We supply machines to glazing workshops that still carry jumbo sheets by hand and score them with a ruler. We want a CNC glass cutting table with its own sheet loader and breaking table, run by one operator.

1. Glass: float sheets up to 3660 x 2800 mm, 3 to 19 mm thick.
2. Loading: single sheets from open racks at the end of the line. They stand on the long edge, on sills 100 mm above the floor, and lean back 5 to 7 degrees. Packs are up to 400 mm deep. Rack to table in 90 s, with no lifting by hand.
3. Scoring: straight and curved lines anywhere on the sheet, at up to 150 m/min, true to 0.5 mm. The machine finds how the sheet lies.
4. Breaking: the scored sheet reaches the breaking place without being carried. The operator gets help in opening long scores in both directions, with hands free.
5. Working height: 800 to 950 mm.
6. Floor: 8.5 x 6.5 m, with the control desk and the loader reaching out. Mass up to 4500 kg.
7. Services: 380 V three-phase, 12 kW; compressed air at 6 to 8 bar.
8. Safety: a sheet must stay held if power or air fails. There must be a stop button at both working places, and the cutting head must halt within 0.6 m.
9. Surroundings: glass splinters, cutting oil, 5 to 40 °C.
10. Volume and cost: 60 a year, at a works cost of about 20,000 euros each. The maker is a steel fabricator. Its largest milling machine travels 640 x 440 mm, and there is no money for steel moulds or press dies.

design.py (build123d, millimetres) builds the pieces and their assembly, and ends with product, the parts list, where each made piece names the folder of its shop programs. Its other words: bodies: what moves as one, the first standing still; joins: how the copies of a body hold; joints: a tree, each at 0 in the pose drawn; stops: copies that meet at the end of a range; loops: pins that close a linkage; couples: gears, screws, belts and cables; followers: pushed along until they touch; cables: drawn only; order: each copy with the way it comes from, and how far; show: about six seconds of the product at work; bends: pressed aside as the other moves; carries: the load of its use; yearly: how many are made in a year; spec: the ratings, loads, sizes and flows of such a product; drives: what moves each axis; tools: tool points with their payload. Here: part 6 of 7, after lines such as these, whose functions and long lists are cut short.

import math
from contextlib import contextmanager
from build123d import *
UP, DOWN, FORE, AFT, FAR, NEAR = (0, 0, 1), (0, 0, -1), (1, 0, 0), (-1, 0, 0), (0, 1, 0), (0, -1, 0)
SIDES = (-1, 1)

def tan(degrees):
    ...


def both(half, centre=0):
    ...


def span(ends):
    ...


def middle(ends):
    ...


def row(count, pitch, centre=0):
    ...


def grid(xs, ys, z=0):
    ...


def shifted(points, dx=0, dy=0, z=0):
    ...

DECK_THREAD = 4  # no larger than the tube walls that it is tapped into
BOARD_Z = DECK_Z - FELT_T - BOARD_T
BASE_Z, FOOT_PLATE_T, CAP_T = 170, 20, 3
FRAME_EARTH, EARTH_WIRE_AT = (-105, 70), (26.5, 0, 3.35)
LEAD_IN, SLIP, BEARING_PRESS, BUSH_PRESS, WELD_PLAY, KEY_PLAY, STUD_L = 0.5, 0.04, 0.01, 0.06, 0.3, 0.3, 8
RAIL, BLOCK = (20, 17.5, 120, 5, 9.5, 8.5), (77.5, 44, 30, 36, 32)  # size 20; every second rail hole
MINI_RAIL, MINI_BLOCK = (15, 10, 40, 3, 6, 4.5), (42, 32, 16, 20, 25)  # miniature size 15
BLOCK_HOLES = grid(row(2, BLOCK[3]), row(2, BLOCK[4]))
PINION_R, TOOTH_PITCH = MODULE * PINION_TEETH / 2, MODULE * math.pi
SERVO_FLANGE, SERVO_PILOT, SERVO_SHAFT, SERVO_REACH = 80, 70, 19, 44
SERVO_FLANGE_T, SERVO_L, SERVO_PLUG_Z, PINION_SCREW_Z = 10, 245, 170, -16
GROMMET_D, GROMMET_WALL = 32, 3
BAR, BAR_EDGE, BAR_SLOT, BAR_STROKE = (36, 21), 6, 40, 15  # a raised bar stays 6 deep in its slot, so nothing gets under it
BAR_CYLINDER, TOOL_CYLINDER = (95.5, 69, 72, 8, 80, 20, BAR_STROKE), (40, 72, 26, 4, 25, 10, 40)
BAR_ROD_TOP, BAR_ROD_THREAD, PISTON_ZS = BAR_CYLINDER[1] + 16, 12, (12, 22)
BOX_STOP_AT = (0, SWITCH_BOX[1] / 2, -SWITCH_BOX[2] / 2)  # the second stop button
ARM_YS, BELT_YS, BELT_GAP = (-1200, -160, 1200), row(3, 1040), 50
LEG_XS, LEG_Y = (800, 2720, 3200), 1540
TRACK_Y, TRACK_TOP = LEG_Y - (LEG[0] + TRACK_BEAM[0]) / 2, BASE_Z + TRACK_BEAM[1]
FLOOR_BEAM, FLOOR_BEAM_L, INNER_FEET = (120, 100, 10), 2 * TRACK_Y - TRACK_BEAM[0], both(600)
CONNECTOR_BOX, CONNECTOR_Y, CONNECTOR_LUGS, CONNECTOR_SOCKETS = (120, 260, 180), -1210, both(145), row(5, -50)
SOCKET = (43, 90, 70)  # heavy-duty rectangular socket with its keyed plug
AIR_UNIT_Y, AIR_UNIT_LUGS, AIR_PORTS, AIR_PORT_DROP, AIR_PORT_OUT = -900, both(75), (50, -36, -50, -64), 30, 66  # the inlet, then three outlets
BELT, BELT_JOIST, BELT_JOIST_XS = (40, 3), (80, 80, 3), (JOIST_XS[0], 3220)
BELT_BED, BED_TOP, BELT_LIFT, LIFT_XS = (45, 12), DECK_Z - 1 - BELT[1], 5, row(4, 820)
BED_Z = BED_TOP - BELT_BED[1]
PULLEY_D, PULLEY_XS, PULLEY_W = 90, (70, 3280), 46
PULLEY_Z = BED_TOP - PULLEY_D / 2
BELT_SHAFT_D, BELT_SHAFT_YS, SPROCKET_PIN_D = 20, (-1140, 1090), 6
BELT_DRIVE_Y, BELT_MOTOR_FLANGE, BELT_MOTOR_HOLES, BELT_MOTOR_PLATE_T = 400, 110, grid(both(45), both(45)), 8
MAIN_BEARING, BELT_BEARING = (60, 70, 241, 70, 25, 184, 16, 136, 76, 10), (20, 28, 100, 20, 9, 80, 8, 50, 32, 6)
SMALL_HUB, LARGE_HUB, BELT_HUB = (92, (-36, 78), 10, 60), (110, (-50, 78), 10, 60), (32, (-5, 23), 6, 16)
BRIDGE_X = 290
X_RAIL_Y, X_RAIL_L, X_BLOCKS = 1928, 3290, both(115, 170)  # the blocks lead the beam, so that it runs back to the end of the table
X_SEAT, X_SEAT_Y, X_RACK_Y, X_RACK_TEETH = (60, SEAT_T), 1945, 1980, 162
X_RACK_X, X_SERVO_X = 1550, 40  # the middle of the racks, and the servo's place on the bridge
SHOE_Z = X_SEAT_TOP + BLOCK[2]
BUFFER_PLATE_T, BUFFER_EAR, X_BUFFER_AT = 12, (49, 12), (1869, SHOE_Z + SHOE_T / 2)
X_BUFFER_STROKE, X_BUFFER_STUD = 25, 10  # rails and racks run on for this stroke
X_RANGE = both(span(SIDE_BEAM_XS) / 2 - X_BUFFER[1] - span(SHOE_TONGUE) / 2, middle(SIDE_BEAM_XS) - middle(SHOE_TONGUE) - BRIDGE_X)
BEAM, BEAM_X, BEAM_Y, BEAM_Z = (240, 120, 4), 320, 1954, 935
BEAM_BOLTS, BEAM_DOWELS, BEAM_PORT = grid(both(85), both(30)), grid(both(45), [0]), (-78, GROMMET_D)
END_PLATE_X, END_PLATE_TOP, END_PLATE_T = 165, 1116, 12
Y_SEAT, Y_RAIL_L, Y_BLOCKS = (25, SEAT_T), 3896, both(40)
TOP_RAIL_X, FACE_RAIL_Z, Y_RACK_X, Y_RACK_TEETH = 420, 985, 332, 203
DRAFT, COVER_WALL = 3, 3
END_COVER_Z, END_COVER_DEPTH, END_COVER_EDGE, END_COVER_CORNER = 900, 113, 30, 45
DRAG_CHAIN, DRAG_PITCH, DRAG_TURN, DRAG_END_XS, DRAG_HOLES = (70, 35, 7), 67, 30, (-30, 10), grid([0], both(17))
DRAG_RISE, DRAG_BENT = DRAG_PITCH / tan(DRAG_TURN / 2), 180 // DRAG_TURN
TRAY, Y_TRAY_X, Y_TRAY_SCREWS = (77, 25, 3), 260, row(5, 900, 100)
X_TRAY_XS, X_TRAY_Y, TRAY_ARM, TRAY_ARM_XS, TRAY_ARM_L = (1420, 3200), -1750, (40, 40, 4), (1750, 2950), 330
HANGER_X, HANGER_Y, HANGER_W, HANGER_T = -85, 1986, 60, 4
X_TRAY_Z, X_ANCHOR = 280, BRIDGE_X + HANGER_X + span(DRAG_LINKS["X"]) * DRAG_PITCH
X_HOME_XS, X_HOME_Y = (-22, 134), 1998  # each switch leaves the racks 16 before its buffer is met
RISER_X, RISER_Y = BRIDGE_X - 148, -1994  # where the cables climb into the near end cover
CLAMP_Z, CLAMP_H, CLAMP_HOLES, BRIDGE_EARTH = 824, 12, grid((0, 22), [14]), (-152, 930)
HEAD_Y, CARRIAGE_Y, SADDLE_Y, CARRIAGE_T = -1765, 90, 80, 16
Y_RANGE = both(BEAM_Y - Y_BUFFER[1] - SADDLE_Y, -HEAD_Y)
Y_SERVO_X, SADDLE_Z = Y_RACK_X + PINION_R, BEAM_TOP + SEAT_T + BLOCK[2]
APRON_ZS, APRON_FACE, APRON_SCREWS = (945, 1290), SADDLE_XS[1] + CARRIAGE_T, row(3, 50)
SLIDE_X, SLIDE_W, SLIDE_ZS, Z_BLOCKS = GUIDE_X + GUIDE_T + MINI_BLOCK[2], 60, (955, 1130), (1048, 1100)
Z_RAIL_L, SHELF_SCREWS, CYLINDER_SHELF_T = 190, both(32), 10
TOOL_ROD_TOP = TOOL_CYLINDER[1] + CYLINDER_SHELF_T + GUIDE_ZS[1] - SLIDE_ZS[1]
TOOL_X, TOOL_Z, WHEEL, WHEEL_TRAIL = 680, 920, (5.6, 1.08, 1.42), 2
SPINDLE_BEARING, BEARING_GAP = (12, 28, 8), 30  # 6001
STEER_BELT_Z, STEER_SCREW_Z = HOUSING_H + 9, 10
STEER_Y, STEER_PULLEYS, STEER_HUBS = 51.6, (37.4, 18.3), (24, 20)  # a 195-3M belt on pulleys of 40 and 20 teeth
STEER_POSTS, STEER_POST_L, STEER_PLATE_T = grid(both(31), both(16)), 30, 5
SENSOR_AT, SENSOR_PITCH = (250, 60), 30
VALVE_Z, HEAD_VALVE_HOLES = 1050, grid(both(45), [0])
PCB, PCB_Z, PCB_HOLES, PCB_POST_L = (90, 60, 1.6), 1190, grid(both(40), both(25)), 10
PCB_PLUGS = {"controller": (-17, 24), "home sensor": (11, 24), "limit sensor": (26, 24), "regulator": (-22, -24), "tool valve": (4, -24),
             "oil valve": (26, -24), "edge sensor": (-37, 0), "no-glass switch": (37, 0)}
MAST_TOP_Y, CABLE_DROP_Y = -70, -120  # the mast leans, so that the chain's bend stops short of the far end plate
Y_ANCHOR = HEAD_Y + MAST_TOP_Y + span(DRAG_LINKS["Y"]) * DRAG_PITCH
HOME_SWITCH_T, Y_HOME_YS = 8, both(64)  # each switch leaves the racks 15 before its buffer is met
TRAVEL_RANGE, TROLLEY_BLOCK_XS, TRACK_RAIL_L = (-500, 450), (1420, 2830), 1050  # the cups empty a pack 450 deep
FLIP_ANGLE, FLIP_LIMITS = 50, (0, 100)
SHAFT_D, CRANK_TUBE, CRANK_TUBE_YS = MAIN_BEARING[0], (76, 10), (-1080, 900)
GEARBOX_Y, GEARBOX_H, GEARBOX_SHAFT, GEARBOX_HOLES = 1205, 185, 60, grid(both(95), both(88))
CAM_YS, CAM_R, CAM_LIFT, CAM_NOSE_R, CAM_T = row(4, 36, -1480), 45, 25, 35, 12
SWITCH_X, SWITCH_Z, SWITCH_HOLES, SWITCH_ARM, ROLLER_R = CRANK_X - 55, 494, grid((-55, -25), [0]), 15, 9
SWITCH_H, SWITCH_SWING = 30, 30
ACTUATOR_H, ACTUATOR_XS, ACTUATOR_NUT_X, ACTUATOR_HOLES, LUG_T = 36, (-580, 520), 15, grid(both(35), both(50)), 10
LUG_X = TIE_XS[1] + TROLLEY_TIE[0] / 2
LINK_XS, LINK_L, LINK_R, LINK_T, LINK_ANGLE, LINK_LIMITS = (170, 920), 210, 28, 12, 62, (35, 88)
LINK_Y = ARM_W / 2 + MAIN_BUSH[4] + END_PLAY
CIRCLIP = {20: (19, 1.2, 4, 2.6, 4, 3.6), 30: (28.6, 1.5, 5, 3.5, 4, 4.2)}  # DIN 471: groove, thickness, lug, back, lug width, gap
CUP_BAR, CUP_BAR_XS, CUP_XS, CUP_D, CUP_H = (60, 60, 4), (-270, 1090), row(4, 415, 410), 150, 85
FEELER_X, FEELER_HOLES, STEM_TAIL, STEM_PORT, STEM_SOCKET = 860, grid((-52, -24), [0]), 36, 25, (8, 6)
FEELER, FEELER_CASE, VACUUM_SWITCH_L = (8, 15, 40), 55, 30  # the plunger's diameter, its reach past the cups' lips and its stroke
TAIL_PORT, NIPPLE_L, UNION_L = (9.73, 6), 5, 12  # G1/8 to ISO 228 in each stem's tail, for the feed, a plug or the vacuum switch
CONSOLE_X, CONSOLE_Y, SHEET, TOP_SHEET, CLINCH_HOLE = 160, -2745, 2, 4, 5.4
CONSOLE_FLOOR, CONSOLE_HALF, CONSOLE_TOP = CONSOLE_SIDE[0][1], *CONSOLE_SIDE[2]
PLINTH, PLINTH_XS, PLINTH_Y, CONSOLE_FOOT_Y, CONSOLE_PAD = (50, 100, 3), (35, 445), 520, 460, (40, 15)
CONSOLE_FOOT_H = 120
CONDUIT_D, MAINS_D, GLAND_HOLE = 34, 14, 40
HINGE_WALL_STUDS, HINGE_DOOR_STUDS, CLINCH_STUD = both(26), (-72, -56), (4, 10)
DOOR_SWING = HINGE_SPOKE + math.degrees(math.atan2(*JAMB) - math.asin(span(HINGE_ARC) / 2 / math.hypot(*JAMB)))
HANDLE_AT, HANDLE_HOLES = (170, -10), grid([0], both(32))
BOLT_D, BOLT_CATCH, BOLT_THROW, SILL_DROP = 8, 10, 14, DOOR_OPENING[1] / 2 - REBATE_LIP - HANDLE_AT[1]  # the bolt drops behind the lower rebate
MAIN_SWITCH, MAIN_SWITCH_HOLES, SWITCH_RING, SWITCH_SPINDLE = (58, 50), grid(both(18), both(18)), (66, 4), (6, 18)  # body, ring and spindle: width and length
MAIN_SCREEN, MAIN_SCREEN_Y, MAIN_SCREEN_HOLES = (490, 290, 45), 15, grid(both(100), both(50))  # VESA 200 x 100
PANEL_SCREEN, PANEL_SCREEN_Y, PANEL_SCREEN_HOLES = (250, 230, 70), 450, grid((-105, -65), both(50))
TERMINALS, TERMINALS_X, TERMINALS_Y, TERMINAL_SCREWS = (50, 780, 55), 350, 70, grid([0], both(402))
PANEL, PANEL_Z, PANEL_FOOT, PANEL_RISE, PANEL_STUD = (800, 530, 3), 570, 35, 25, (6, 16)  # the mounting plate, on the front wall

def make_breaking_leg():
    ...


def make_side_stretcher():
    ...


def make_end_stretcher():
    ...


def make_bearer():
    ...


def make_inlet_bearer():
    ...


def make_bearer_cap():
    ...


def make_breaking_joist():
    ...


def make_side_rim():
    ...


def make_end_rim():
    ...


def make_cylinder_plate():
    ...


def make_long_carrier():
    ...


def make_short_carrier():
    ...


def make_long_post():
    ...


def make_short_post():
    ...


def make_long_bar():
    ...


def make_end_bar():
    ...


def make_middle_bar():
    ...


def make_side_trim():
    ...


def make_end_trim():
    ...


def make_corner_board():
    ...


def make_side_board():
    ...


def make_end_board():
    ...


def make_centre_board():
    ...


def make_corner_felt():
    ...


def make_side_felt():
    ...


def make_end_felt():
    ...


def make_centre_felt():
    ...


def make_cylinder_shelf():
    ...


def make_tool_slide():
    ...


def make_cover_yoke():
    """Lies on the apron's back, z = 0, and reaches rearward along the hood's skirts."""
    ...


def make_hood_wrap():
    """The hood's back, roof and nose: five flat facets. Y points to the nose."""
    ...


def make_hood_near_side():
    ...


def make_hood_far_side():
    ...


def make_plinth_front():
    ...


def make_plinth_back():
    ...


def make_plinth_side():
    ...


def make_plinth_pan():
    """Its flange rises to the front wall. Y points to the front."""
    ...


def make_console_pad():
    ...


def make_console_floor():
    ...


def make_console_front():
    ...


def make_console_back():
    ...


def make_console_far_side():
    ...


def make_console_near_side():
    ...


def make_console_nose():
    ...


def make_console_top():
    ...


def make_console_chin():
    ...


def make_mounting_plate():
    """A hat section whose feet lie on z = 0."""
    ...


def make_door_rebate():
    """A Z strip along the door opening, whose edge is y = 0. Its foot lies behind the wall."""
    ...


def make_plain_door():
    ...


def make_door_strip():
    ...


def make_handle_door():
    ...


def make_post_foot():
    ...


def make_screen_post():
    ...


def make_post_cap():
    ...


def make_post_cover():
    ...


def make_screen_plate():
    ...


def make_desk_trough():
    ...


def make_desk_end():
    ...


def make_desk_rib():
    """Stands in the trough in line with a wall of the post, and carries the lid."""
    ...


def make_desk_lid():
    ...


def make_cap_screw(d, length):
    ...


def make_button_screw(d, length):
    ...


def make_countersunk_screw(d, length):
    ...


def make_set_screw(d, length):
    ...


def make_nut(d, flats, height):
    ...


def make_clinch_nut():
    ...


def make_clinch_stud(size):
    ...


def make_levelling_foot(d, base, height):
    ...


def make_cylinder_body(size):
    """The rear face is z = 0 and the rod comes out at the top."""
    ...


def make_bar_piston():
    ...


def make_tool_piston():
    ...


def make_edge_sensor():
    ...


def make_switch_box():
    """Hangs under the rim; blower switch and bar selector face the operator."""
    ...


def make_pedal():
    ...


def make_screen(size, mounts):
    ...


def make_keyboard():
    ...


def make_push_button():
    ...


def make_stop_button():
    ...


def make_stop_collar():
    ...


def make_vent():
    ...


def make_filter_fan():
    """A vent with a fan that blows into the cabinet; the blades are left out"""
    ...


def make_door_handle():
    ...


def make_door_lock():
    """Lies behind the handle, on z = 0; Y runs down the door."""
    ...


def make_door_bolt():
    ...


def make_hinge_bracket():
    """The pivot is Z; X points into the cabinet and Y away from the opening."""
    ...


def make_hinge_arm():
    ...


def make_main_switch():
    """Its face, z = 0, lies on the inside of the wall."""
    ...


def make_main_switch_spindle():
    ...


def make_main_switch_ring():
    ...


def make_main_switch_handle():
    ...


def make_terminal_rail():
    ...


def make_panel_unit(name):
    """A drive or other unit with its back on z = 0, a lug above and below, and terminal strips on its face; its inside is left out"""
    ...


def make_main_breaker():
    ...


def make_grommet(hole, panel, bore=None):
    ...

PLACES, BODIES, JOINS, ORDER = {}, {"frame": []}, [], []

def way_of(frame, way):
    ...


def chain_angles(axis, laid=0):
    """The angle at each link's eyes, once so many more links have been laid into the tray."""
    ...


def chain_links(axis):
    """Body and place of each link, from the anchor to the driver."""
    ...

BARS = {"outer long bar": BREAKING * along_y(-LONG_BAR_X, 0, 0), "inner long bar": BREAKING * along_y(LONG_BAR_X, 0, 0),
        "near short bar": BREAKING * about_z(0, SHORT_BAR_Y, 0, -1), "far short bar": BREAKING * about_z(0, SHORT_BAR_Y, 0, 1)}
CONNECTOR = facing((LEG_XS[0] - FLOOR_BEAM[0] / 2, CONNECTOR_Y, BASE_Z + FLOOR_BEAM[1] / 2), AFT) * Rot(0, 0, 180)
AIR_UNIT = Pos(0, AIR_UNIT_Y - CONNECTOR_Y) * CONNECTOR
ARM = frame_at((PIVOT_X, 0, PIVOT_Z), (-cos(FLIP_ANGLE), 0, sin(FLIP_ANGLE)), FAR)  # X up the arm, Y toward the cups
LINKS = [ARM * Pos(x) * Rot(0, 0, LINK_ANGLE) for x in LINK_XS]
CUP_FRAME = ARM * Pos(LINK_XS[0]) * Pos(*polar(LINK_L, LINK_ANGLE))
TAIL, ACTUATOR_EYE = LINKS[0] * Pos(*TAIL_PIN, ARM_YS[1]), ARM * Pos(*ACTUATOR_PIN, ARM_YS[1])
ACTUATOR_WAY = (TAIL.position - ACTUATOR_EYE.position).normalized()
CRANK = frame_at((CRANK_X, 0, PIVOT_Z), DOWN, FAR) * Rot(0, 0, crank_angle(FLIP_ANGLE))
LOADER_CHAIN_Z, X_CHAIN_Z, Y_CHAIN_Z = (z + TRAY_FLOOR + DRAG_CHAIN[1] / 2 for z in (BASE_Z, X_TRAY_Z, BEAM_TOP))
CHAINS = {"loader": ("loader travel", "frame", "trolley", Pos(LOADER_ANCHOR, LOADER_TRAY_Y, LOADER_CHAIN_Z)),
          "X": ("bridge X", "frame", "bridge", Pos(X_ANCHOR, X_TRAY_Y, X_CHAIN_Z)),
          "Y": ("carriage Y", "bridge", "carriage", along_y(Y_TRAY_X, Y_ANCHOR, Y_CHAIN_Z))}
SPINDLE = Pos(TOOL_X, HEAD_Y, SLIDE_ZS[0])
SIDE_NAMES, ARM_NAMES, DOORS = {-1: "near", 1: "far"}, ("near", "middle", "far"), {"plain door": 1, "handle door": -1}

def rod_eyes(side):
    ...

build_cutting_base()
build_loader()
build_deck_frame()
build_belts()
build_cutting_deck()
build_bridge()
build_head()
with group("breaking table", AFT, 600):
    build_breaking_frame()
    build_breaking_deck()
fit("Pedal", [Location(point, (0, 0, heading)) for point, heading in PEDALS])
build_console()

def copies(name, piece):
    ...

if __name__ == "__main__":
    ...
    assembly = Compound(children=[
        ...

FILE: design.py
        *copies("Tool slide", make_tool_slide()),  # Tool slide
        *copies("Cylinder shelf", make_cylinder_shelf()),  # Cylinder shelf
        *copies("Tool cylinder", make_cylinder_body(TOOL_CYLINDER)),  # Tool cylinder
        *copies("Tool piston", make_tool_piston()),  # Tool piston
        *copies("Edge sensor", make_edge_sensor()),  # Edge sensor
        *copies("Cover yoke", make_cover_yoke()),  # Cover yoke
        *copies("Hood wrap", make_hood_wrap()),  # Hood wrap
        *copies("Hood near side", make_hood_near_side()),  # Hood near side
        *copies("Hood far side", make_hood_far_side()),  # Hood far side
        *copies("End stretcher", make_end_stretcher()),  # End stretcher
        *copies("Breaking leg", make_breaking_leg()),  # Breaking leg
        *copies("Side stretcher", make_side_stretcher()),  # Side stretcher
        *copies("Cylinder plate", make_cylinder_plate()),  # Cylinder plate
        *copies("Bearer", make_bearer()),  # Bearer
        *copies("Bearer cap", make_bearer_cap()),  # Bearer cap
        *copies("Inlet bearer", make_inlet_bearer()),  # Inlet bearer
        *copies("Breaking joist", make_breaking_joist()),  # Breaking joist
        *copies("End rim", make_end_rim()),  # End rim
        *copies("Side rim", make_side_rim()),  # Side rim
        *copies("Switch box", make_switch_box()),  # Switch box
        *copies("Long carrier", make_long_carrier()),  # Long carrier
        *copies("Long post", make_long_post()),  # Long post
        *copies("Bar cylinder", make_cylinder_body(BAR_CYLINDER)),  # Bar cylinder
        *copies("Bar piston", make_bar_piston()),  # Bar piston
        *copies("Short carrier", make_short_carrier()),  # Short carrier
        *copies("Short post", make_short_post()),  # Short post
        *copies("Long bar", make_long_bar()),  # Long bar
        *copies("End bar", make_end_bar()),  # End bar
        *copies("Middle bar", make_middle_bar()),  # Middle bar
        *copies("Corner board", make_corner_board()),  # Corner board
        *copies("Corner felt", make_corner_felt()),  # Corner felt
        *copies("End board", make_end_board()),  # End board
        *copies("End felt", make_end_felt()),  # End felt
        *copies("Side board", make_side_board()),  # Side board
        *copies("Side felt", make_side_felt()),  # Side felt
        *copies("Centre board", make_centre_board()),  # Centre board
        *copies("Centre felt", make_centre_felt()),  # Centre felt
        *copies("Side trim", make_side_trim()),  # Side trim
        *copies("End trim", make_end_trim()),  # End trim
        *copies("Pedal", make_pedal()),  # Pedal
        *copies("Plinth side", make_plinth_side()),  # Plinth side

        *copies("Plinth back", make_plinth_back()),  # Plinth back
        *copies("Console pad", make_console_pad()),  # Console pad
        *copies("Plinth front", make_plinth_front()),  # Plinth front
        *copies("Plinth pan", make_plinth_pan()),  # Plinth pan
        *copies("Console floor", make_console_floor()),  # Console floor
        *copies("Clinch nut", make_clinch_nut()),  # Clinch nut
        *copies("Clinch stud", make_clinch_stud(CLINCH_STUD)),  # Clinch stud
        *copies("Panel stud", make_clinch_stud(PANEL_STUD)),  # Panel stud
        *copies("Console back", make_console_back()),  # Console back
        *copies("Console front", make_console_front()),  # Console front
        *copies("Console near side", make_console_near_side()),  # Console near side
        *copies("Console far side", make_console_far_side()),  # Console far side
        *copies("Console top", make_console_top()),  # Console top
        *copies("Console nose", make_console_nose()),  # Console nose
        *copies("Console chin", make_console_chin()),  # Console chin
        *copies("Nut M12", make_nut(12, 18, 10.8)),  # Nut M12
        *copies("Console foot", make_levelling_foot(12, 60, CONSOLE_FOOT_H)),  # Console foot
        *copies("Grommet", make_grommet(GROMMET_D, PLINTH[2])),  # Grommet
        *copies("Conduit gland", make_grommet(GLAND_HOLE, PLINTH[2], CONDUIT_D)),  # Conduit gland
        *copies("Mains gland", make_grommet(GLAND_HOLE, PLINTH[2], MAINS_D)),  # Mains gland
        *copies("Blind grommet", make_grommet(GLAND_HOLE, PLINTH[2], 0)),  # Blind grommet
        *copies("Vent", make_vent()),  # Vent
        *copies("Filter fan", make_filter_fan()),  # Filter fan
        *copies("Main switch", make_main_switch()),  # Main switch
        *copies("Main switch spindle", make_main_switch_spindle()),  # Main switch spindle
        *copies("Main switch ring", make_main_switch_ring()),  # Main switch ring
        *copies("Main switch handle", make_main_switch_handle()),  # Main switch handle
        *copies("Stop collar", make_stop_collar()),  # Stop collar
        *copies("Stop button", make_stop_button()),  # Stop button
        *copies("Panel nut", make_nut(22, 27, 7)),  # Panel nut
        *copies("Post foot", make_post_foot()),  # Post foot
        *copies("Screen post", make_screen_post()),  # Screen post
        *copies("Post cap", make_post_cap()),  # Post cap
        *copies("Post cover", make_post_cover()),  # Post cover
        *copies("Screen plate", make_screen_plate()),  # Screen plate
        *copies("Desk trough", make_desk_trough()),  # Desk trough
        *copies("Desk end", make_desk_end()),  # Desk end
        *copies("Desk rib", make_desk_rib()),  # Desk rib
        *copies("Nut M6", make_nut(6, 10, 5.2)),  # Nut M6
        *copies("Desk lid", make_desk_lid()),  # Desk lid
        *copies("Green button", make_push_button()),  # Green button
        *copies("Blue button", make_push_button()),  # Blue button
        *copies("Keyboard", make_keyboard()),  # Keyboard
        *copies("Main screen", make_screen(MAIN_SCREEN, MAIN_SCREEN_HOLES)),  # Main screen
        *copies("Panel screen", make_screen(PANEL_SCREEN, PANEL_SCREEN_HOLES)),  # Panel screen
        *copies("Terminal rail", make_terminal_rail()),  # Terminal rail
        *copies("Main breaker", make_main_breaker()),  # Main breaker
        *copies("Servo drive", make_panel_unit("Servo drive")),  # Servo drive
        *copies("Steering drive", make_panel_unit("Steering drive")),  # Steering drive
        *copies("Power supply", make_panel_unit("Power supply")),  # Power supply
        *copies("Actuator inverter", make_panel_unit("Actuator inverter")),  # Actuator inverter
        *copies("Flip inverter", make_panel_unit("Flip inverter")),  # Flip inverter
        *copies("Motion controller", make_panel_unit("Motion controller")),  # Motion controller
        *copies("Branch breakers", make_panel_unit("Branch breakers")),  # Branch breakers
        *copies("Motor starter", make_panel_unit("Motor starter")),  # Motor starter
        *copies("Hinge bracket", make_hinge_bracket()),  # Hinge bracket
        *copies("Hinge arm", make_hinge_arm()),  # Hinge arm
        *copies("Nut M4", make_nut(4, 7, 3.2)),  # Nut M4
        *copies("Handle door", make_handle_door()),  # Handle door
        *copies("Door handle", make_door_handle()),  # Door handle
        *copies("Door lock", make_door_lock()),  # Door lock
        *copies("Door bolt", make_door_bolt()),  # Door bolt
        *copies("Plain door", make_plain_door()),  # Plain door
        *copies("Door strip", make_door_strip()),  # Door strip
        *copies("Door rebate", make_door_rebate()),  # Door rebate
        *copies("Mounting plate", make_mounting_plate()),  # Mounting plate
        *copies("Button screw M3x6", make_button_screw(3, 6)),  # Button screw M3x6
        *copies("Button screw M4x10", make_button_screw(4, 10)),  # Button screw M4x10
        *copies("Button screw M4x12", make_button_screw(4, 12)),  # Button screw M4x12
        *copies("Button screw M4x16", make_button_screw(4, 16)),  # Button screw M4x16
        *copies("Button screw M5x10", make_button_screw(5, 10)),  # Button screw M5x10
        *copies("Button screw M6x10", make_button_screw(6, 10)),  # Button screw M6x10
        *copies("Countersunk screw M3x8", make_countersunk_screw(3, 8)),  # Countersunk screw M3x8
        *copies("Countersunk screw M4x20", make_countersunk_screw(4, 20)),  # Countersunk screw M4x20
        *copies("Screw M10x25", make_cap_screw(10, 25)),  # Screw M10x25
        *copies("Screw M12x20", make_cap_screw(12, 20)),  # Screw M12x20
        *copies("Screw M12x30", make_cap_screw(12, 30)),  # Screw M12x30
        *copies("Screw M16x45", make_cap_screw(16, 45)),  # Screw M16x45
        *copies("Screw M20x65", make_cap_screw(20, 65)),  # Screw M20x65
        *copies("Screw M3x10", make_cap_screw(3, 10)),  # Screw M3x10
        *copies("Screw M3x8", make_cap_screw(3, 8)),  # Screw M3x8
        *copies("Screw M4x10", make_cap_screw(4, 10)),  # Screw M4x10
        *copies("Screw M4x16", make_cap_screw(4, 16)),  # Screw M4x16
        *copies("Screw M4x35", make_cap_screw(4, 35)),  # Screw M4x35
        *copies("Screw M4x8", make_cap_screw(4, 8)),  # Screw M4x8
        *copies("Screw M4x80", make_cap_screw(4, 80)),  # Screw M4x80
        *copies("Screw M5x12", make_cap_screw(5, 12)),  # Screw M5x12
        *copies("Screw M5x16", make_cap_screw(5, 16)),  # Screw M5x16
        *copies("Screw M5x20", make_cap_screw(5, 20)),  # Screw M5x20
        *copies("Screw M5x25", make_cap_screw(5, 25)),  # Screw M5x25
        *copies("Screw M6x10", make_cap_screw(6, 10)),  # Screw M6x10
        *copies("Screw M6x16", make_cap_screw(6, 16)),  # Screw M6x16
        *copies("Screw M6x20", make_cap_screw(6, 20)),  # Screw M6x20
        *copies("Screw M6x25", make_cap_screw(6, 25)),  # Screw M6x25
        *copies("Screw M6x30", make_cap_screw(6, 30)),  # Screw M6x30
        *copies("Screw M8x16", make_cap_screw(8, 16)),  # Screw M8x16
        *copies("Screw M8x20", make_cap_screw(8, 20)),  # Screw M8x20
        *copies("Screw M8x25", make_cap_screw(8, 25)),  # Screw M8x25
        *copies("Screw M8x80", make_cap_screw(8, 80)),  # Screw M8x80
        *copies("Set screw M10x10", make_set_screw(10, 10)),  # Set screw M10x10
        *copies("Set screw M4x6", make_set_screw(4, 6)),  # Set screw M4x6
        *copies("Set screw M6x6", make_set_screw(6, 6)),  # Set screw M6x6
        *copies("Set screw M6x8", make_set_screw(6, 8)),  # Set screw M6x8
        *copies("Set screw M8x20", make_set_screw(8, 20)),  # Set screw M8x20
    ])


# ---------------------------------------------------------------- Parts list

STEEL, STRONG_STEEL, SHEET_STEEL, ALLOY = "mild steel S235", "structural steel S355", "steel DC01", "aluminium 6061-T6"
GREY, LIGHT_GREY, ORANGE, BLACK = "#7f8a8e paint", "#b7c2c7 paint", "#f2673c paint", "#1b1e20 paint"
BLACK_FELT, PLASTIC = "#202124 felt", "black plastic"


def made(material, finish, *names):
    return {name: {"folder": name.lower().replace(" ", "_"), "material": material, "finish": finish} for name in names}


def bought(name, material, finish, grams=None, threads=None):
    return {"bought": name, "material": material, "finish": finish} | ({"grams": grams} if grams else {}) | ({"threads": threads} if threads else {})


def threaded(points, d, length, way=DOWN, male=False):
    pitch = {3: 0.5, 4: 0.7, 5: 0.8, 6: 1, 8: 1.25, TAIL_PORT[0]: 0.907, 10: 1.5, 12: 1.75, 20: 2.5, 22: 1.5}[d]
    return [{"male": male, "d": d, "pitch": pitch, "from": list(p), "to": list(Vector(p) + Vector(way) * length)} for p in points]


def hub_thread(hub, bore, d, z):
    return threaded([(-hub / 2, 0, z)], d, (hub - bore) / 2, FORE)


def standoff(d, length):
    return bought(f"hexagon standoff M{d} x {length}, male-female", "steel", "zinc steel",
                  threads=threaded(ORIGIN, d, STUD_L, male=True) + threaded([(0, 0, length)], d, min(12, length - 1)))


ORIGIN = [(0, 0, 0)]
AXIS_SERVO = "AC servo 220 V 750 W, 2.4 N m, 5000 rpm, multi-turn absolute encoder, spring brake 3.8 N m, with planetary reducer 5:1"
STEER_SERVO = "AC servo 220 V 100 W, 0.32 N m, 3000 rpm, multi-turn absolute encoder, shaft 8 with a flat"
FLIP_MOTOR = "helical-worm brake gear motor 380 V 2.2 kW, 340:1, 2900 N m, shaft 60 x 120 in heavy bearings"
BELT_MOTOR = "gear motor 380 V 550 W, 25:1, 80 N m"
TRAVEL_DRIVE = "electric screw actuator 380 V 550 W, 3 kN, 100 mm/s, stroke 950, with brake, thermal protector, absolute encoder and end switches"
EXTENSION_DRIVE = "electric screw actuator 380 V 750 W, 10 kN, 50 mm/s, stroke 150, with brake, thermal protector, absolute encoder and end switches"
BAR_DRIVE, TOOL_DRIVE = "compact air cylinder ISO 21287, bore 80, stroke 15, with throttled push-in fittings", "low-friction compact air cylinder 25 x 40, spring return 50 N, with reed switch"
CUP, HOLDER = f"vacuum cup {CUP_D} for glass, on a sprung M20 stem with a self-closing touch valve", "keyed push-in wheel holder with carbide scoring wheel 5.6 x 1.08, 145 degrees"
IDLER, LIMIT_SWITCH = f"crowned conveyor idler {PULLEY_D} x {PULLEY_W} on sealed ball bearings", "roller-lever limit switch 24 V, pretravel 15 degrees"
GLASS_SWITCH, LIFT_DRIVE = "spring-return plunger switch 24 V, stroke 40", "flanged short-stroke air cylinder, bore 40, stroke 5, spring return"
HINGE, DOOR_LOCK = "concealed cabinet hinge, 90 degrees", "cabinet rod lock with sprung bolt"
ISOLATOR = "main switch 380 V, 3 poles, 32 A, for panel mounting, with detent, red padlockable handle and yellow ring"
NIPPLE_THREAD = threaded(ORIGIN, TAIL_PORT[0], NIPPLE_L, male=True)

# Threads in the plastic cases of screens, sensor and handle are brass inserts; buttons, pedals and valves are drawn as one piece
PIECES = {
    **made(STEEL, GREY, "Foot plate", "Air spigot", "Service plate", "Breaking leg", "Side stretcher", "End stretcher", "Bearer", "Inlet bearer",
           "Bearer cap", "Breaking joist", "Side rim", "End rim", "Cylinder plate", "Long carrier", "Short carrier", "Long post", "Short post",
           "Cutting leg", "Leg head", "Post head", "Track beam", "Service beam", "Floor beam", "End beam", "Manifold beam", "Outrigger",
           "Rim bracket", "Side beam", "Deck rim", "Deck post", "Near header", "Far header", "Cutting joist", "Joist cap", "X seat", "Track seat",
           "Near X seat", "Vacuum plate", "Tray arm", "Belt joist", "Bearing shelf", "Idler fork", "Belt motor plate", "Side guard"),
    **made(STEEL, "bright steel", "Belt bed"),
    **made(STRONG_STEEL, GREY, "Buffer plate"),
    **made(STEEL, LIGHT_GREY, "Bridge beam", "Beam flange", "Y rail seat", "Y rack seat"),
    **made(STEEL, BLACK, "Chain hanger", "Trolley side", "Trolley tie", "Stringer", "Bearing pad", "Thrust stop", "Block pad", "Gearbox bed",
           "Gearbox chock", "Chain guard", "Travel lug", "Switch shelf", "Cup bar", "Plinth front", "Plinth back", "Plinth side", "Console pad",
           "Post foot", "Screen post", "Post cap", "Screen plate", "Desk end", "Desk rib"),
    **made(STEEL, ORANGE, "Bridge shoe", "Near bridge shoe", "End plate"),
    **made(STRONG_STEEL, BLACK, "Crank tube", "Drive stub", "Cam stub", "Crank hub", "Crank cheek", "Pull rod", "Rod boss"),
    **made(STRONG_STEEL, ORANGE, "Torque tube", "Trunnion plate", "Trunnion", "Outer cheek", "Middle cheek", "Arm back", "Arm boss", "Link axle",
           "Arm axle", "Upper link", "Lower link", "Drive link", "Link hub"),
    **made(STEEL, "zinc steel", "Limit cam", "Cylinder shelf", "Bearing cap", "Steering plate", "Chain mast", "Cover yoke"),
    **made("steel C45", "blackened steel", "Fork pin", "Tail pin", "Spindle"),
    **made("steel C45", "bright steel", "Cross shaft", "Belt shaft"),
    **made(ALLOY, "aluminium", "Carriage saddle", "Carriage apron", "Head cheek", "Guide plate", "Tool slide", "Spindle housing", "Bearing spacer",
           "Inner spacer", "Belt pulley"),
    **made("aluminium 6063-T6", "aluminium", "X chain tray", "Y chain tray", "Loader chain tray"),
    **made(SHEET_STEEL, LIGHT_GREY, "Console floor", "Console front", "Console back", "Console far side", "Console near side", "Console nose",
           "Console top", "Console chin", "Plain door", "Handle door", "Door strip", "Door rebate"),
    **made("galvanised steel DX51D", "zinc steel", "Mounting plate"),
    **made(SHEET_STEEL, BLACK, "Desk trough", "Plinth pan", "Post cover"),
    **made("stainless steel 304", "stainless steel", "Desk lid"),
    **made(SHEET_STEEL, ORANGE, "Hood wrap", "Hood near side", "Hood far side"),
    **made("ABS", ORANGE, "End cover"),
    **made("beech", "beech", "Long bar", "End bar", "Middle bar", "Side trim", "End trim", "Deck trim"),
    **made("plywood", "plywood", "Corner board", "Side board", "End board", "Centre board", "Short outer board", "Short inner board",
           "Long outer board", "Long inner board", "Long narrow board"),
    **made("felt", BLACK_FELT, "Corner felt", "Side felt", "End felt", "Centre felt", "Outer felt", "Inner felt", "Narrow felt"),
    **made("FR4", "green plastic", "Head board"),
    **{name: {"bought": f"{standard} {name.split()[-1]}"} for name in PLACES
       for kind, standard in (("Screw M", "ISO4762"), ("Button screw", "ISO7380"), ("Countersunk screw", "ISO10642"), ("Set screw", "ISO4026")) if name.startswith(kind)},
    "Deck screw": {"bought": "ISO10642 M4x30"},
    **{f"Nut M{d}": {"bought": f"ISO4032 M{d}"} for d in (4, 6, 12, 20)},
    **{f"Washer M{d}": {"bought": f"ISO7089 M{d}"} for d in (4, 5, 6, 20)},
    "Wide washer": bought("hardened clamping washer DIN 6340, 8.4 x 23 x 4", "steel", "zinc steel"),
    "Clinch nut": {"bought": "CLINCH M4"},
    "Clinch stud": {"bought": "STUD M4x10", "finish": LIGHT_GREY},  # its flush head is coated with the panel
    "Panel stud": {"bought": "STUD M6x16", "finish": LIGHT_GREY},
    "Dowel": {"bought": "ISO2338 8x24"},
    "Bearing outer ring": {"bought": "BEARING 6001"},
    "Bearing inner ring": {"bought": "BEARING 6001"},
    "Cross pin": bought("grooved pin ISO 8740 16 x 80", "steel", "steel"),
    "Stub pin": bought("grooved pin ISO 8740 12 x 75", "steel", "steel"),
    "Sprocket pin": bought("grooved pin ISO 8740 6 x 32", "steel", "steel"),
    "Key": bought("parallel key DIN 6885 A 18 x 11 x 125", "steel", "steel"),
    **{f"Circlip {d}": bought(f"shaft circlip DIN 471 {d} x {t}, groove {groove} x {t + 0.1:g}", "spring steel", "blackened steel") for d, (groove, t, *_) in CIRCLIP.items()},
    "Main bush": bought("flanged sintered bush 30 x 38 x 30, flange 46 x 4", "sintered bronze", "bronze"),
    "Thrust bush": bought("flanged sintered bush 60 x 68 x 40, flange 76 x 4", "sintered bronze", "bronze"),
    "Plain bush": bought("sintered bush 60 x 68 x 40", "sintered bronze", "bronze"),
    "Link bush": bought("flanged sintered bush 20 x 25 x 14, flange 30 x 2", "sintered bronze", "bronze"),
    "Cover standoff": standoff(5, END_COVER_DEPTH - COVER_WALL),
    "Motor standoff": standoff(5, STEER_POST_L),
    "Board standoff": standoff(3, PCB_POST_L),
    "Levelling foot": bought("machine levelling foot M20, base 120, 2000 kg", "steel", "zinc steel", threads=threaded([(0, 0, 200)], 20, 160, male=True)),
    "Console foot": bought("levelling foot M12, base 60, 500 kg", "steel", "zinc steel", threads=threaded([(0, 0, CONSOLE_FOOT_H)], 12, 95, male=True)),
    "X buffer": bought("hydraulic shock absorber 25 x 110, stroke 25, 150 J, with M10 stud", "steel", "blackened steel", 300,
                       threaded(ORIGIN, X_BUFFER_STUD, BUFFER_PLATE_T, male=True)),
    "Y buffer": bought("rubber buffer 20 x 10 with M6 stud", "rubber", "black rubber", 12, threaded(ORIGIN, 6, STUD_L, male=True)),
    **{f"{axis} rail": bought(f"profile rail 20, {length} long", "bearing steel", "ground steel", round(2.21 * length))
       for axis, length in (("X", X_RAIL_L), ("Y", Y_RAIL_L), ("Track", TRACK_RAIL_L))},
    "Rail block": bought("profile rail carriage 20, standard, 17.8 kN", "bearing steel", "ground steel", 300, threaded(shifted(BLOCK_HOLES, z=BLOCK[2]), 5, 6)),
    "Z rail": bought(f"profile rail miniature 15, {Z_RAIL_L} long", "bearing steel", "ground steel", 200),
    "Z block": bought("profile rail carriage miniature 15, standard, 4.61 kN", "bearing steel", "ground steel", 60,
                      threaded(grid(row(2, MINI_BLOCK[3]), row(2, MINI_BLOCK[4]), MINI_BLOCK[2]), 3, 4)),
    **{f"{axis} rack": bought(f"gear rack module 2, hardened and ground, three matched lengths of {teeth} teeth", "steel", "ground steel")
       for axis, teeth in (("X", X_RACK_TEETH), ("Y", Y_RACK_TEETH))},
    "Pinion": bought("spur gear module 2, 30 teeth, hardened and ground, keyed bore 19", "steel", "ground steel", threads=hub_thread(36, SERVO_SHAFT, 6, PINION_SCREW_Z)),
    "Main pillow block": bought("pillow block UCP212, shaft 60", "cast iron", BLACK, 4025),
    "Main bearing ring": bought("pillow block UCP212, shaft 60", "bearing steel", "bright steel", 675, hub_thread(MAIN_BEARING[8], SHAFT_D, 10, 0.32 * MAIN_BEARING[3] + 10)),
    "Belt pillow block": bought("pillow block KP004, shaft 20", "zinc", "zinc steel", 130),
    "Belt bearing ring": bought("pillow block KP004, shaft 20", "bearing steel", "bright steel", 60, hub_thread(BELT_BEARING[8], BELT_SHAFT_D, 6, 0.32 * BELT_BEARING[3] + 6)),
    "Idler roller": bought(IDLER, "steel", "zinc steel", 800),
    "Idler axle": bought(IDLER, "steel", "zinc steel", 250, [t for s in SIDES for t in threaded([(0, 0, s * BELT_JOIST[0] / 2)], 8, 16, (0, 0, -s))]),
    "Flip chain": bought("roller chain 24B-2, duplex, 48 pitches, 280 kN", "steel", "steel", 25000),
    "Belt chain": bought("roller chain 06B-2, duplex, 42 pitches", "steel", "steel", 310),
    "Small sprocket": bought("sprocket 24B-2, C45, 11 hardened teeth, keyed bore 60", "steel", "blackened steel", threads=hub_thread(SMALL_HUB[0], GEARBOX_SHAFT, *SMALL_HUB[2:])),
    "Large sprocket": bought("sprocket 24B-2, C45, 25 hardened teeth, bore 60 with two keyways", "steel", "blackened steel", threads=hub_thread(LARGE_HUB[0], SHAFT_D, *LARGE_HUB[2:])),
    "Motor sprocket": bought("sprocket 06B-2, 14 teeth, keyed bore 20", "steel", "blackened steel", threads=hub_thread(BELT_HUB[0], BELT_SHAFT_D, *BELT_HUB[2:])),
    "Shaft sprocket": bought("sprocket 06B-2, 14 teeth, bore 20, drilled for a pin", "steel", "blackened steel"),
    "Transfer belt": bought("rubber conveyor belt 40 x 3, 15 N/mm at 1 %, with a low-friction fabric back, spliced in place", "rubber", "#3d7896 rubber"),
    "Lift cylinder": bought(LIFT_DRIVE, "aluminium", "aluminium", 190),
    "Lift piston": bought(LIFT_DRIVE, "stainless steel", "stainless steel", 80, threaded([(0, 0, BED_Z - BOARD_Z)], DECK_THREAD, 12)),
    "Steering belt": bought("timing belt HTD 3M, 9 wide, endless, 195 long", "rubber", "black rubber"),
    "Spindle pulley": bought("timing pulley HTD 3M, 40 teeth, bore 12", "aluminium", "aluminium", threads=hub_thread(STEER_HUBS[0], SPINDLE_BEARING[0], 4, STEER_SCREW_Z)),
    "Motor pulley": bought("timing pulley HTD 3M, 20 teeth, bore 8", "aluminium", "aluminium", threads=hub_thread(STEER_HUBS[1], 8, 4, STEER_SCREW_Z)),
    **dict.fromkeys(("Drag chain link", "Drag chain anchor", "Drag chain driver"),
                    bought("drag chain 70 x 35, pitch 67, R125, with end brackets and strain-relief combs", "PA6", PLASTIC)),
    "Axis servo": bought(AXIS_SERVO, "aluminium", BLACK, 5500),
    "Axis servo shaft": bought(AXIS_SERVO, "steel", "steel", 400),
    "Steering servo": bought(STEER_SERVO, "aluminium", BLACK, 420),
    "Steering servo shaft": bought(STEER_SERVO, "steel", "steel", 70),
    "Flip gearmotor": bought(FLIP_MOTOR, "cast iron", GREY, 105000),
    "Flip output": bought(FLIP_MOTOR, "steel", "steel", 9000),
    "Belt gearmotor": bought(BELT_MOTOR, "aluminium", LIGHT_GREY, 8500, threaded(BELT_MOTOR_HOLES, 6, 14, UP)),
    "Belt motor shaft": bought(BELT_MOTOR, "steel", "steel", 300),
    "Travel actuator": bought(TRAVEL_DRIVE, "aluminium", LIGHT_GREY, 19000),
    "Travel rod": bought(TRAVEL_DRIVE, "steel", "chrome", 4600, threaded([(LUG_X - LEG_XS[0], 0, ACTUATOR_H)], 12, 25, AFT)),
    "Extension actuator": bought(EXTENSION_DRIVE, "aluminium", "#8d918f paint", 19000),
    "Extension rod": bought(EXTENSION_DRIVE, "steel", "chrome", 3000),
    "Bar cylinder": bought(BAR_DRIVE, "aluminium", "aluminium", 1250),
    "Bar piston": bought(BAR_DRIVE, "stainless steel", "stainless steel", 190, threaded([(0, 0, BAR_ROD_TOP)], BAR_ROD_THREAD, 20)),
    "Tool cylinder": bought(TOOL_DRIVE, "aluminium", "aluminium", 230),
    "Tool piston": bought(TOOL_DRIVE, "stainless steel", "stainless steel", 60, threaded([(0, 0, TOOL_ROD_TOP)], 6, 12, UP, male=True)),
    "Blower": bought("side-channel blower 380 V 2.2 kW, with thermal protector", "aluminium", GREY, 32000),
    "Vacuum pump": bought("rotary vane vacuum pump 380 V 1.1 kW, 40 m3/h", "cast iron", GREY, 38000),
    "Vacuum tank": bought("vacuum tank 10 l on a block with filter, check valve, bistable shut-off valve and release valve 24 V", "steel", LIGHT_GREY, 7500),
    "Valve island": bought("valve island, four 5/2 solenoid valves 24 V, with filter regulator", "aluminium", "aluminium", 1800),
    "Head valves": bought("electro-pneumatic regulator 24 V with 0-10 V set point, 3/2 solenoid valve and oil valve on a sub-base", "aluminium", PLASTIC, 550),
    "Oil tank": bought("cutting oil tank 0.3 l", "HDPE", PLASTIC, 350),
    "Cup stem": bought(CUP, "steel", "blackened steel", 900, threaded(ORIGIN, 20, CUP_BAR[1] + 20, male=True) + threaded([(0, 0, -CUP_BAR[1] - STEM_TAIL)], *TAIL_PORT, UP)),
    "Suction cup": bought(CUP, "rubber", "black rubber", 250),
    "Blanking plug": bought("blanking plug for 8 mm push-in ports", "PA6", PLASTIC),
    "Screw plug": bought("hexagon screw plug G1/8 with sealing ring", "brass", "nickel", 9, NIPPLE_THREAD),
    "Hose union": bought("push-in union G1/8 for 8 mm hose", "brass", "nickel", 14, NIPPLE_THREAD),
    "Vacuum switch": bought("electronic vacuum switch 24 V, G1/8", "PBT-GF30", PLASTIC, 10, NIPPLE_THREAD),
    "Hose cuff": bought("hose clamp sleeve 60, rubber, with two worm-drive clips", "rubber", "black rubber", 90),
    "Wheel holder": bought(HOLDER, "steel", "steel"),
    "Scoring wheel": bought(HOLDER, "tungsten carbide", "grey steel", 0.35),
    "Edge sensor": bought("laser edge sensor 24 V", "ABS", PLASTIC, 60, threaded(grid([0], both(SENSOR_PITCH / 2), 20), 4, 8)),
    "Home switch": bought("flat inductive proximity sensor 24 V", "PBT-GF30", "#2f6fb5 plastic", 30),
    "Limit switch": bought(LIMIT_SWITCH, "zinc", LIGHT_GREY, 130),
    "Switch lever": bought(LIMIT_SWITCH, "steel", "zinc steel", 30),
    "Glass switch": bought(GLASS_SWITCH, "zinc", LIGHT_GREY, 220),
    "Glass plunger": bought(GLASS_SWITCH, "POM", PLASTIC, 15),
    "Connector box": bought("terminal box IP54 with five heavy-duty rectangular connectors of 10 to 72 poles", "steel", BLACK, 6000),
    "Air service unit": bought("air filter-regulator and fine filter G1/4, 0.5 to 9 bar, with three outlets", "aluminium", LIGHT_GREY, 750),
    "Switch box": bought("motor starter box 380 V with bar selector", "ABS", "#b7c2c7 plastic", 1400, threaded([BOX_STOP_AT], 22, 20, NEAR)),
    "Pedal": bought("foot switch 24 V, momentary, sealed", "aluminium", "#d5dadc paint", 700),
    "Main screen": bought("monitor 22 inch 24 V, VESA 200 x 100", "ABS", "#2b3740 plastic", 3200, threaded(MAIN_SCREEN_HOLES, 4, 9, UP)),
    "Panel screen": bought("touch panel 10 inch 24 V in its case", "ABS", PLASTIC, 2200, threaded(PANEL_SCREEN_HOLES, 4, 9, UP)),
    "Keyboard": bought("USB keyboard", "ABS", PLASTIC, 550),
    **{f"{colour.title()} button": bought(f"push button 22 mm 24 V, {colour}", "PA6", f"{shade} plastic", 40, threaded(ORIGIN, 22, 20, male=True))
       for colour, shade in (("green", "#1aa564"), ("blue", "#2f8fd0"))},
    "Stop button": bought("emergency stop button 22 mm 24 V, two channels", "PA6", "#d42a20 plastic", 70, threaded(ORIGIN, 22, 20, male=True)),
    "Stop collar": bought("emergency stop legend disc 62", "PC", "#f2c230 plastic"),
    "Panel nut": bought("panel nut M22 x 1.5", "PA6", PLASTIC, threads=threaded(ORIGIN, 22, 7, UP)),
    "Vent": bought("louvred filter grille 170 x 200", "ABS", "#d8dad6 plastic"),
    "Filter fan": bought("filter fan 220 V, 20 W, 100 m3/h, with louvred grille 170 x 200", "ABS", "#d8dad6 plastic", 800),
    "Door handle": bought("recessed panel handle 90", "PA6", PLASTIC, threads=threaded(HANDLE_HOLES, 4, 9, UP)),
    "Door lock": bought(DOOR_LOCK, "zinc", "zinc steel", 260),
    "Door bolt": bought(DOOR_LOCK, "steel", "zinc steel", 30),
    "Hinge bracket": bought(HINGE, "steel", "zinc steel"),
    "Hinge arm": bought(HINGE, "steel", "zinc steel"),
    "Main switch": bought(ISOLATOR, "PA6", "grey plastic", 190, threaded(MAIN_SWITCH_HOLES, 4, 12)),
    "Main switch spindle": bought(ISOLATOR, "steel", "zinc steel", 20, threaded([(0, 0, SWITCH_SPINDLE[1])], 3, 10)),
    "Main switch ring": bought(ISOLATOR, "PC", "#f2c230 plastic"),
    "Main switch handle": bought(ISOLATOR, "PA6", "#d42a20 plastic"),
    "Terminal rail": bought("finger-safe terminal strip, 150 blocks of 5.2 with earth terminals", "PA6", "grey plastic", 1800),
    "Main breaker": bought("circuit breaker 380 V, 4 poles, 25 A, with 30 mA residual-current trip, enclosed, with cable glands", "PC", "grey plastic", 650),
    "Servo drive": bought("servo amplifier 220 V, 5 A, with braking resistor, dynamic brake and safe torque off", "PC", PLASTIC, 1300),
    "Steering drive": bought("servo amplifier 220 V, 1.6 A, with safe torque off", "PC", PLASTIC, 800),
    "Power supply": bought("enclosed power supply 220 V to 24 V, 10 A", "aluminium", "aluminium", 1000),
    "Actuator inverter": bought("frequency inverter 380 V, 2.7 A, with brake output and safe torque off", "PC", "grey plastic", 800),
    "Flip inverter": bought("frequency inverter 380 V, 5.5 A, with brake output and safe torque off", "PC", "grey plastic", 1100),
    "Motion controller": bought("embedded computer 24 V with four-axis motion controller, PLC, safety relay, and video and USB ports", "PC", "grey plastic", 1400),
    "Branch breakers": bought("miniature circuit breakers on a rail: 380 V, 3 poles, 16 A; 220 V, 16 A; 220 V, 6 A", "PA6", "grey plastic", 650),
    "Motor starter": bought("starter 380 V, 6.3 A: breaker and contactor with 24 V coil", "PA6", "grey plastic", 650),
    "Ring terminal": bought("crimp ring terminal M6 for earth, 4-6 mm2", "copper, tinned", "tin", 2),
    "Earth lock washer": bought("serrated lock washer DIN 6798 A, 6.4 x 11", "spring steel", "zinc steel"),
    "Cable clamp": bought("strain-relief cable clamp 64 x 44", "PA6", PLASTIC),
    "Grommet": bought("rubber grommet for a 32 hole, 3 mm panel", "rubber", "black rubber"),
    "Conduit gland": bought("snap-in rubber gland for a 40 hole, grips corrugated conduit 34", "rubber", "black rubber"),
    "Mains gland": bought("snap-in rubber gland for a 40 hole, grips cable 14", "rubber", "black rubber"),
    "Blind grommet": bought("blind rubber grommet for a 40 hole, 3 mm panel", "rubber", "black rubber"),
    "Beam grommet": bought("rubber grommet for a 32 hole, 24 mm wall", "rubber", "black rubber"),
    "Arm grommet": bought("rubber grommet for a 48 hole, 8 mm wall", "rubber", "black rubber"),
}


# ---------------------------------------------------------------- Motion

def joint(name, kind, on, moves, at, axis, limits=None, **more):
    return {"name": name, "type": kind, "on": on, "moves": moves, "at": list(at), "axis": list(axis), **({"range": list(limits)} if limits else {}), **more}


def turns(body, on, at, axis=FAR):
    return joint(body, "hinge", on, body, at, axis)


def drive(name, fixed, moved, rated, peak, speed, brake=False):
    return {"joint": name, "by": [fixed, moved], "rated": rated, "peak": peak, "speed": speed, "brake": brake}


def spot(piece, copy=1, *point):
    return (PLACES[piece][copy - 1] * Pos(*point)).position


UPPER_LINKS = [(f"{arm} arm {SIDE_NAMES[side]} link", f"{arm} cup bar", y + side * LINK_Y) for arm, y in zip(ARM_NAMES, ARM_YS) for side in SIDES]
FLIP_RANGE, LINK_RANGE = [a - FLIP_ANGLE for a in FLIP_LIMITS], [a - LINK_ANGLE for a in LINK_LIMITS]
PINION_RATIO = math.degrees(1 / PINION_R)
PARKED = {"loader travel": TRAVEL_RANGE[0], "arm flip": FLIP_RANGE[0], "cup extension": LINK_RANGE[0]}  # the bridge is interlocked until the arms lie under the deck
BRIDGE_PARK = -235  # here the head stands behind the sheet that is carried in
UNLOCKED = {"door bolt": BOLT_THROW}

JOINTS = [
    joint("bridge X", "slide", "frame", "bridge", (BRIDGE_X, 0, SHOE_Z), FORE, X_RANGE, after=PARKED),
    joint("carriage Y", "slide", "bridge", "carriage", (TOP_RAIL_X, HEAD_Y, SADDLE_Z), FAR, Y_RANGE),
    joint("tool Z", "slide", "carriage", "tool slide", (SLIDE_X, HEAD_Y, middle(Z_BLOCKS)), UP, (-TOOL_CYLINDER[6], 0)),
    joint("steering C", "hinge", "tool slide", "spindle", SPINDLE.position, UP),
    turns("wheel", "spindle", spot("Scoring wheel")),
    turns("steering shaft", "tool slide", spot("Steering servo"), UP),
    *[turns(f"{name} pinion", on, spot("Pinion", k), UP) for k, (name, on) in enumerate((("near", "bridge"), ("far", "bridge"), ("carriage", "carriage")), 1)],
    joint("loader travel", "slide", "frame", "trolley", (middle(TROLLEY_BLOCK_XS), 0, TRACK_TOP), FORE, TRAVEL_RANGE),
    joint("arm flip", "hinge", "trolley", "arms", ARM.position, FAR, FLIP_RANGE),
    turns("crank shaft", "trolley", CRANK.position),
    turns("flip output", "trolley", spot("Flip output")),
    *[turns(f"{SIDE_NAMES[side]} pull rod", "arms", rod_eyes(side)[0].position) for side in SIDES],
    *[joint(f"switch lever {k}", "hinge", "trolley", f"switch lever {k}", (SWITCH_X, y, SWITCH_Z + SWITCH_ARM), FAR, (0, SWITCH_SWING)) for k, y in enumerate(CAM_YS, 1)],
    joint("cup extension", "hinge", "arms", "lower links", LINKS[0].position, FAR, LINK_RANGE),
    *[turns(f"{arm} cup bar", "lower links", (CUP_FRAME * Pos(0, 0, y)).position) for arm, y in zip(ARM_NAMES, ARM_YS)],
    *[turns(name, "arms", (LINKS[1] * Pos(0, 0, y)).position) for name, _, y in UPPER_LINKS],
    turns("extension actuator", "arms", ACTUATOR_EYE.position),
    joint("extension rod", "slide", "extension actuator", "extension rod", TAIL.position, ACTUATOR_WAY, both(75)),
    joint("belts", "hinge", "frame", "belt shaft", (PULLEY_XS[0], 0, PULLEY_Z), FAR),
    turns("belt motor shaft", "frame", spot("Belt gearmotor")),
    *[turns(f"idler {k}", "frame", spot("Idler roller", k)) for k in (1, 2, 3)],
    *[joint(f"belt lift {k}", "slide", "frame", f"belt lift {k}", spot("Lift piston", 4 * k), UP, (0, BELT_LIFT)) for k in (1, 2, 3)],
    *[joint(f"{arm} feeler", "slide", f"{arm} cup bar", f"{arm} feeler", spot("Glass plunger", k), way_of(ARM, NEAR), (0, FEELER[2]),
            holds_by=[f"Glass switch-{k}", f"Glass plunger-{k}"]) for k, arm in enumerate(ARM_NAMES, 1)],
    joint("main switch", "hinge", "frame", "main switch", spot("Main switch"), NEAR, (0, 90), holds_by=["Main switch-1", "Main switch spindle-1"]),
    joint("handle door", "hinge", "frame", "handle door", spot("Hinge arm", 3), UP, (0, DOOR_SWING), after=UNLOCKED, holds_by=["Door bolt-1", "Door rebate-1"]),
    joint("door bolt", "slide", "handle door", "door bolt", spot("Door bolt"), UP, (0, BOLT_THROW), holds_by=["Door lock-1", "Door bolt-1"]),
    joint("plain door", "hinge", "frame", "plain door", spot("Hinge arm"), DOWN, (0, DOOR_SWING), after=UNLOCKED | {"handle door": 90},
          holds_by=["Door strip-1", "Handle door-1"]),
    *[joint(name, "slide", "frame", name, spot("Bar piston", 2 * k), UP, (0, BAR_STROKE)) for k, name in enumerate(BARS, 1)],
    *[joint(body, "hinge", before, body, place.position, way_of(place, NEAR), (-angle, DRAG_TURN - angle), limp=True) for axis in CHAINS
      for before, (body, place), angle in zip([CHAINS[axis][1], *dict(chain_links(axis))], chain_links(axis), chain_angles(axis))],
]


def chain_pose(axis, travel):
    """The links that lie straight or fully bent at this travel. The two that enter and leave the bend follow by themselves."""
    laid = math.floor(travel / (2 * DRAG_PITCH))
    angles = zip(dict(chain_links(axis)), *(chain_angles(axis, k) for k in (0, laid, laid + 1)))
    return {link: before - drawn for link, drawn, before, after in angles if before == after}


def work_cycle(*moves):
    """Each move is a goal and its seconds. An axis that tows a drag chain goes link by link: two pitches of travel lay one link down."""
    pose = dict.fromkeys((*PARKED, "bridge X", "carriage Y", "tool Z", "steering C"), 0)
    for goal, seconds in moves:
        ways = {name: (pose.get(name, 0), end) for name, end in goal.items()}
        towed = {axis: ways[name] for axis, (name, *_) in CHAINS.items() if name in ways and span(ways[name])}
        shares = sorted({0, 1} | {(at - way[0]) / span(way) for way in towed.values() for at in range(min(way), max(way)) if at % (2 * DRAG_PITCH) == 0})
        for part in zip(shares, shares[1:]):
            move = {name: round(way[0] + span(way) * part[1], 2) for name, way in ways.items()}
            move |= {name: value for name, value in pose.items() if name not in goal}  # the other drives hold
            for axis, way in towed.items():
                move |= chain_pose(axis, way[0] + span(way) * middle(part))
            yield {"move": move, "seconds": round(seconds * span(part), 3), "steady": len(shares) > 2}
        pose |= goal


def load(travel, flip, extension, seconds):
    return {"loader travel": travel, "arm flip": flip, "cup extension": extension}, seconds


def belt_lifts(height):
    return {f"belt lift {k}": height for k in (1, 2, 3)}



SHEATH, ENCODER_SHEATH, AIR_TUBE, EARTH = "black rubber", "#22262a rubber", "#2f6fb5 plastic", "green-yellow plastic"

BOX_X, BOX_YS, BOX_Z = LEG_XS[0] - (FLOOR_BEAM[0] + CONNECTOR_BOX[0]) / 2, both(CONNECTOR_BOX[1] / 2 + 8, CONNECTOR_Y), BASE_Z + FLOOR_BEAM[1] / 2
SOCKETS = [(CONNECTOR * Pos(x, 0, CONNECTOR_BOX[0] + SOCKET[2])).position for x in CONNECTOR_SOCKETS]
SHOP_AIR, *AIR_OUTLETS = ((AIR_UNIT * Pos(x, -AIR_PORT_DROP, AIR_PORT_OUT)).position for x in AIR_PORTS)
HEAD, BOARD_X = Pos(0, HEAD_Y), APRON_FACE + PCB_POST_L + PCB[2] + 7
PORT_X, PORT_Z = BEAM_X + BEAM_PORT[0], BEAM_Z + BEAM[1] / 2
TERMINALS_Z = CONSOLE_FLOOR + SHEET + TERMINALS[2]


def cable(d, finish, *legs):
    """Each leg is a body, a frame and the corners of the way on it. Between two legs the cable hangs free."""
    through = []
    for body, frame, *corners in legs:
        points = [(frame * Pos(*corner)).position for corner in corners]
        if len(corners[0]) == 2:  # a loose curve on the floor
            through += [(body, p + Vector(0, 0, d / 2), c - a) for a, p, c in zip(points[:1] + points, points, points[1:] + points[-1:])]
        elif len(points) == 1:
            through.append((body, points[0], way_of(frame, FORE)))
        else:
            through.append((body, points[0], points[1] - points[0]))
            for a, p, c in zip(points, points[1:], points[2:]):
                setback = 3.5 * d * tan((p - a).get_angle(c - p) / 2)
                through += [(body, p - (p - a).normalized() * setback, p - a), (body, p + (c - p).normalized() * setback, c - p)]
            through.append((body, points[-1], points[-1] - points[-2]))
    return {"d": d, "finish": finish, "through": [[body, [round(v, 1) for v in p], [round(v, 3) for v in way.normalized()]] for body, p, way in through]}


def on(body, *corners):
    return body, Pos(), *corners


def to_earth(body, k):
    """The last straight, into the k-th ring terminal."""
    return body, PLACES["Ring terminal"][k - 1] * Pos(EARTH_WIRE_AT), (15, 0, 0), (0, 0, 0)


def from_air_unit(k, x):
    outlet = AIR_OUTLETS[k]
    return tuple(outlet), (x, outlet.Y, outlet.Z)


def in_chain(axis, u, v):
    return [(body, place, (DRAG_PITCH / 2, u, v)) for body, place in chain_links(axis)]


def to_bridge(u, v):
    """From the connector box through the X chain into the near end cover; u and v are the cable's place in the chain."""
    low, high = X_CHAIN_Z + v, X_CHAIN_Z + DRAG_RISE - v
    y, x = X_TRAY_Y + u, RISER_X - u
    return [on("frame", (BOX_X + u, BOX_YS[0], low), (BOX_X + u, y, low), (X_ANCHOR, y, low)), *in_chain("X", u, v),
            on("bridge", (BRIDGE_X + HANGER_X, y, high), (x, y, high), (x, RISER_Y - v, high), (x, RISER_Y - v, CLAMP_Z + CLAMP_H))]


def through_beam(u, z):
    y = RISER_Y + 6
    return on("bridge", (RISER_X - u, y, 930), (RISER_X - u, y, z), (PORT_X, y, z), (PORT_X, BEAM_Y + END_PLATE_T, z))


def across(side, z, x, y, end):
    """From beside the tank across to (x, y), and up or down to the end."""
    return side, z, (x, side, z), (x, y, z), (x, y, end)


def to_head(u, v, side, z, *corners):
    """On through the Y chain, and past the tank at y = side and height z."""
    low, high, lane, y = Y_CHAIN_Z + v, Y_CHAIN_Z + DRAG_RISE - v, Y_TRAY_X - u, RISER_Y - 26 + u
    return [*to_bridge(u, v), on("bridge", (130 - v, y, 990), (130 - v, y, low), (lane, y, low), (lane, Y_ANCHOR, low)), *in_chain("Y", u, v),
            ("carriage", HEAD, (lane, MAST_TOP_Y, high), (lane, CABLE_DROP_Y, high), (lane, side, z), *corners)]


def bridge_cables():
    servo_y, plug_x, switch_x = X_RACK_Y + PINION_R, BRIDGE_X + X_SERVO_X - 56, BRIDGE_X + X_HOME_XS[0]
    switch_y, switch_z = X_HOME_Y + 8, SHOE_Z - HOME_SWITCH_T / 2
    for d, finish, v, s in ((8, SHEATH, -3, 1), (6, ENCODER_SHEATH, 6, -1)):  # power, then encoder
        yield cable(d, finish, *to_bridge(-22, v), on("bridge", (RISER_X + 22, -servo_y, 930), (RISER_X + 22, -servo_y, PORT_Z + 7 * s), (plug_x, -servo_y, PORT_Z + 7 * s)))
        z = PORT_Z + 3 + 4 * s
        yield cable(d, finish, *to_bridge(-13, v), through_beam(-13, z), on("bridge", (PORT_X, servo_y - 36, z), (PORT_X, servo_y, z), (plug_x, servo_y, z)))
        yield cable(d, finish, *to_head(4, v, *across(-94, 1243 + 5 * s, Y_SERVO_X + 48, 6 * s, SADDLE_Z + CARRIAGE_T + SERVO_PLUG_Z)))
        yield cable(d, finish, *to_head(13, v, *across(-103, 1226 - 4 * s, TOOL_X + 30 + 5 * s, -30, 1190)),
                    ("tool slide", SPINDLE, (26, STEER_Y - 20, 152 + 5 * s), (26, STEER_Y - 9, 152 + 5 * s)))
    (_, _, (x, _, z), *to_tray), *onward = to_head(-5, -3, *across(-103, 1237, APRON_FACE + 55, -12, VALVE_Z + 24))
    y = AIR_OUTLETS[0].Y  # the head's air passes under the connector box and joins the cables
    yield cable(6, AIR_TUBE, on("frame", *from_air_unit(0, 640), (640, y, 140), (640, -1380, 140), (x, -1450, 140), (x, -1450, z), *to_tray), *onward)
    plug_y, plug_z = PCB_PLUGS["controller"][0], PCB_Z + PCB_PLUGS["controller"][1]
    yield cable(8, SHEATH, *to_head(22, -3, -103, 1246, (BOARD_X + 65, -103, 1246), (BOARD_X + 65, plug_y, plug_z), (BOARD_X, plug_y, plug_z)))
    yield cable(4, EARTH, *to_bridge(22, 6), to_earth("bridge", 3))
    yield cable(4, SHEATH, *to_bridge(-5, 6), through_beam(-5, PORT_Z - 7),
                on("bridge", (PORT_X, 1968, PORT_Z - 7), (PORT_X, 1984, PORT_Z - 7), (switch_x, 2062, 900), (switch_x, 2062, switch_z), (switch_x, switch_y, switch_z)))
    yield cable(4, SHEATH, on("bridge", *[(BRIDGE_X + X_HOME_XS[k] + 8, y, switch_z) for k, y in ((0, switch_y), (0, 2050), (1, 2050), (1, switch_y))]))
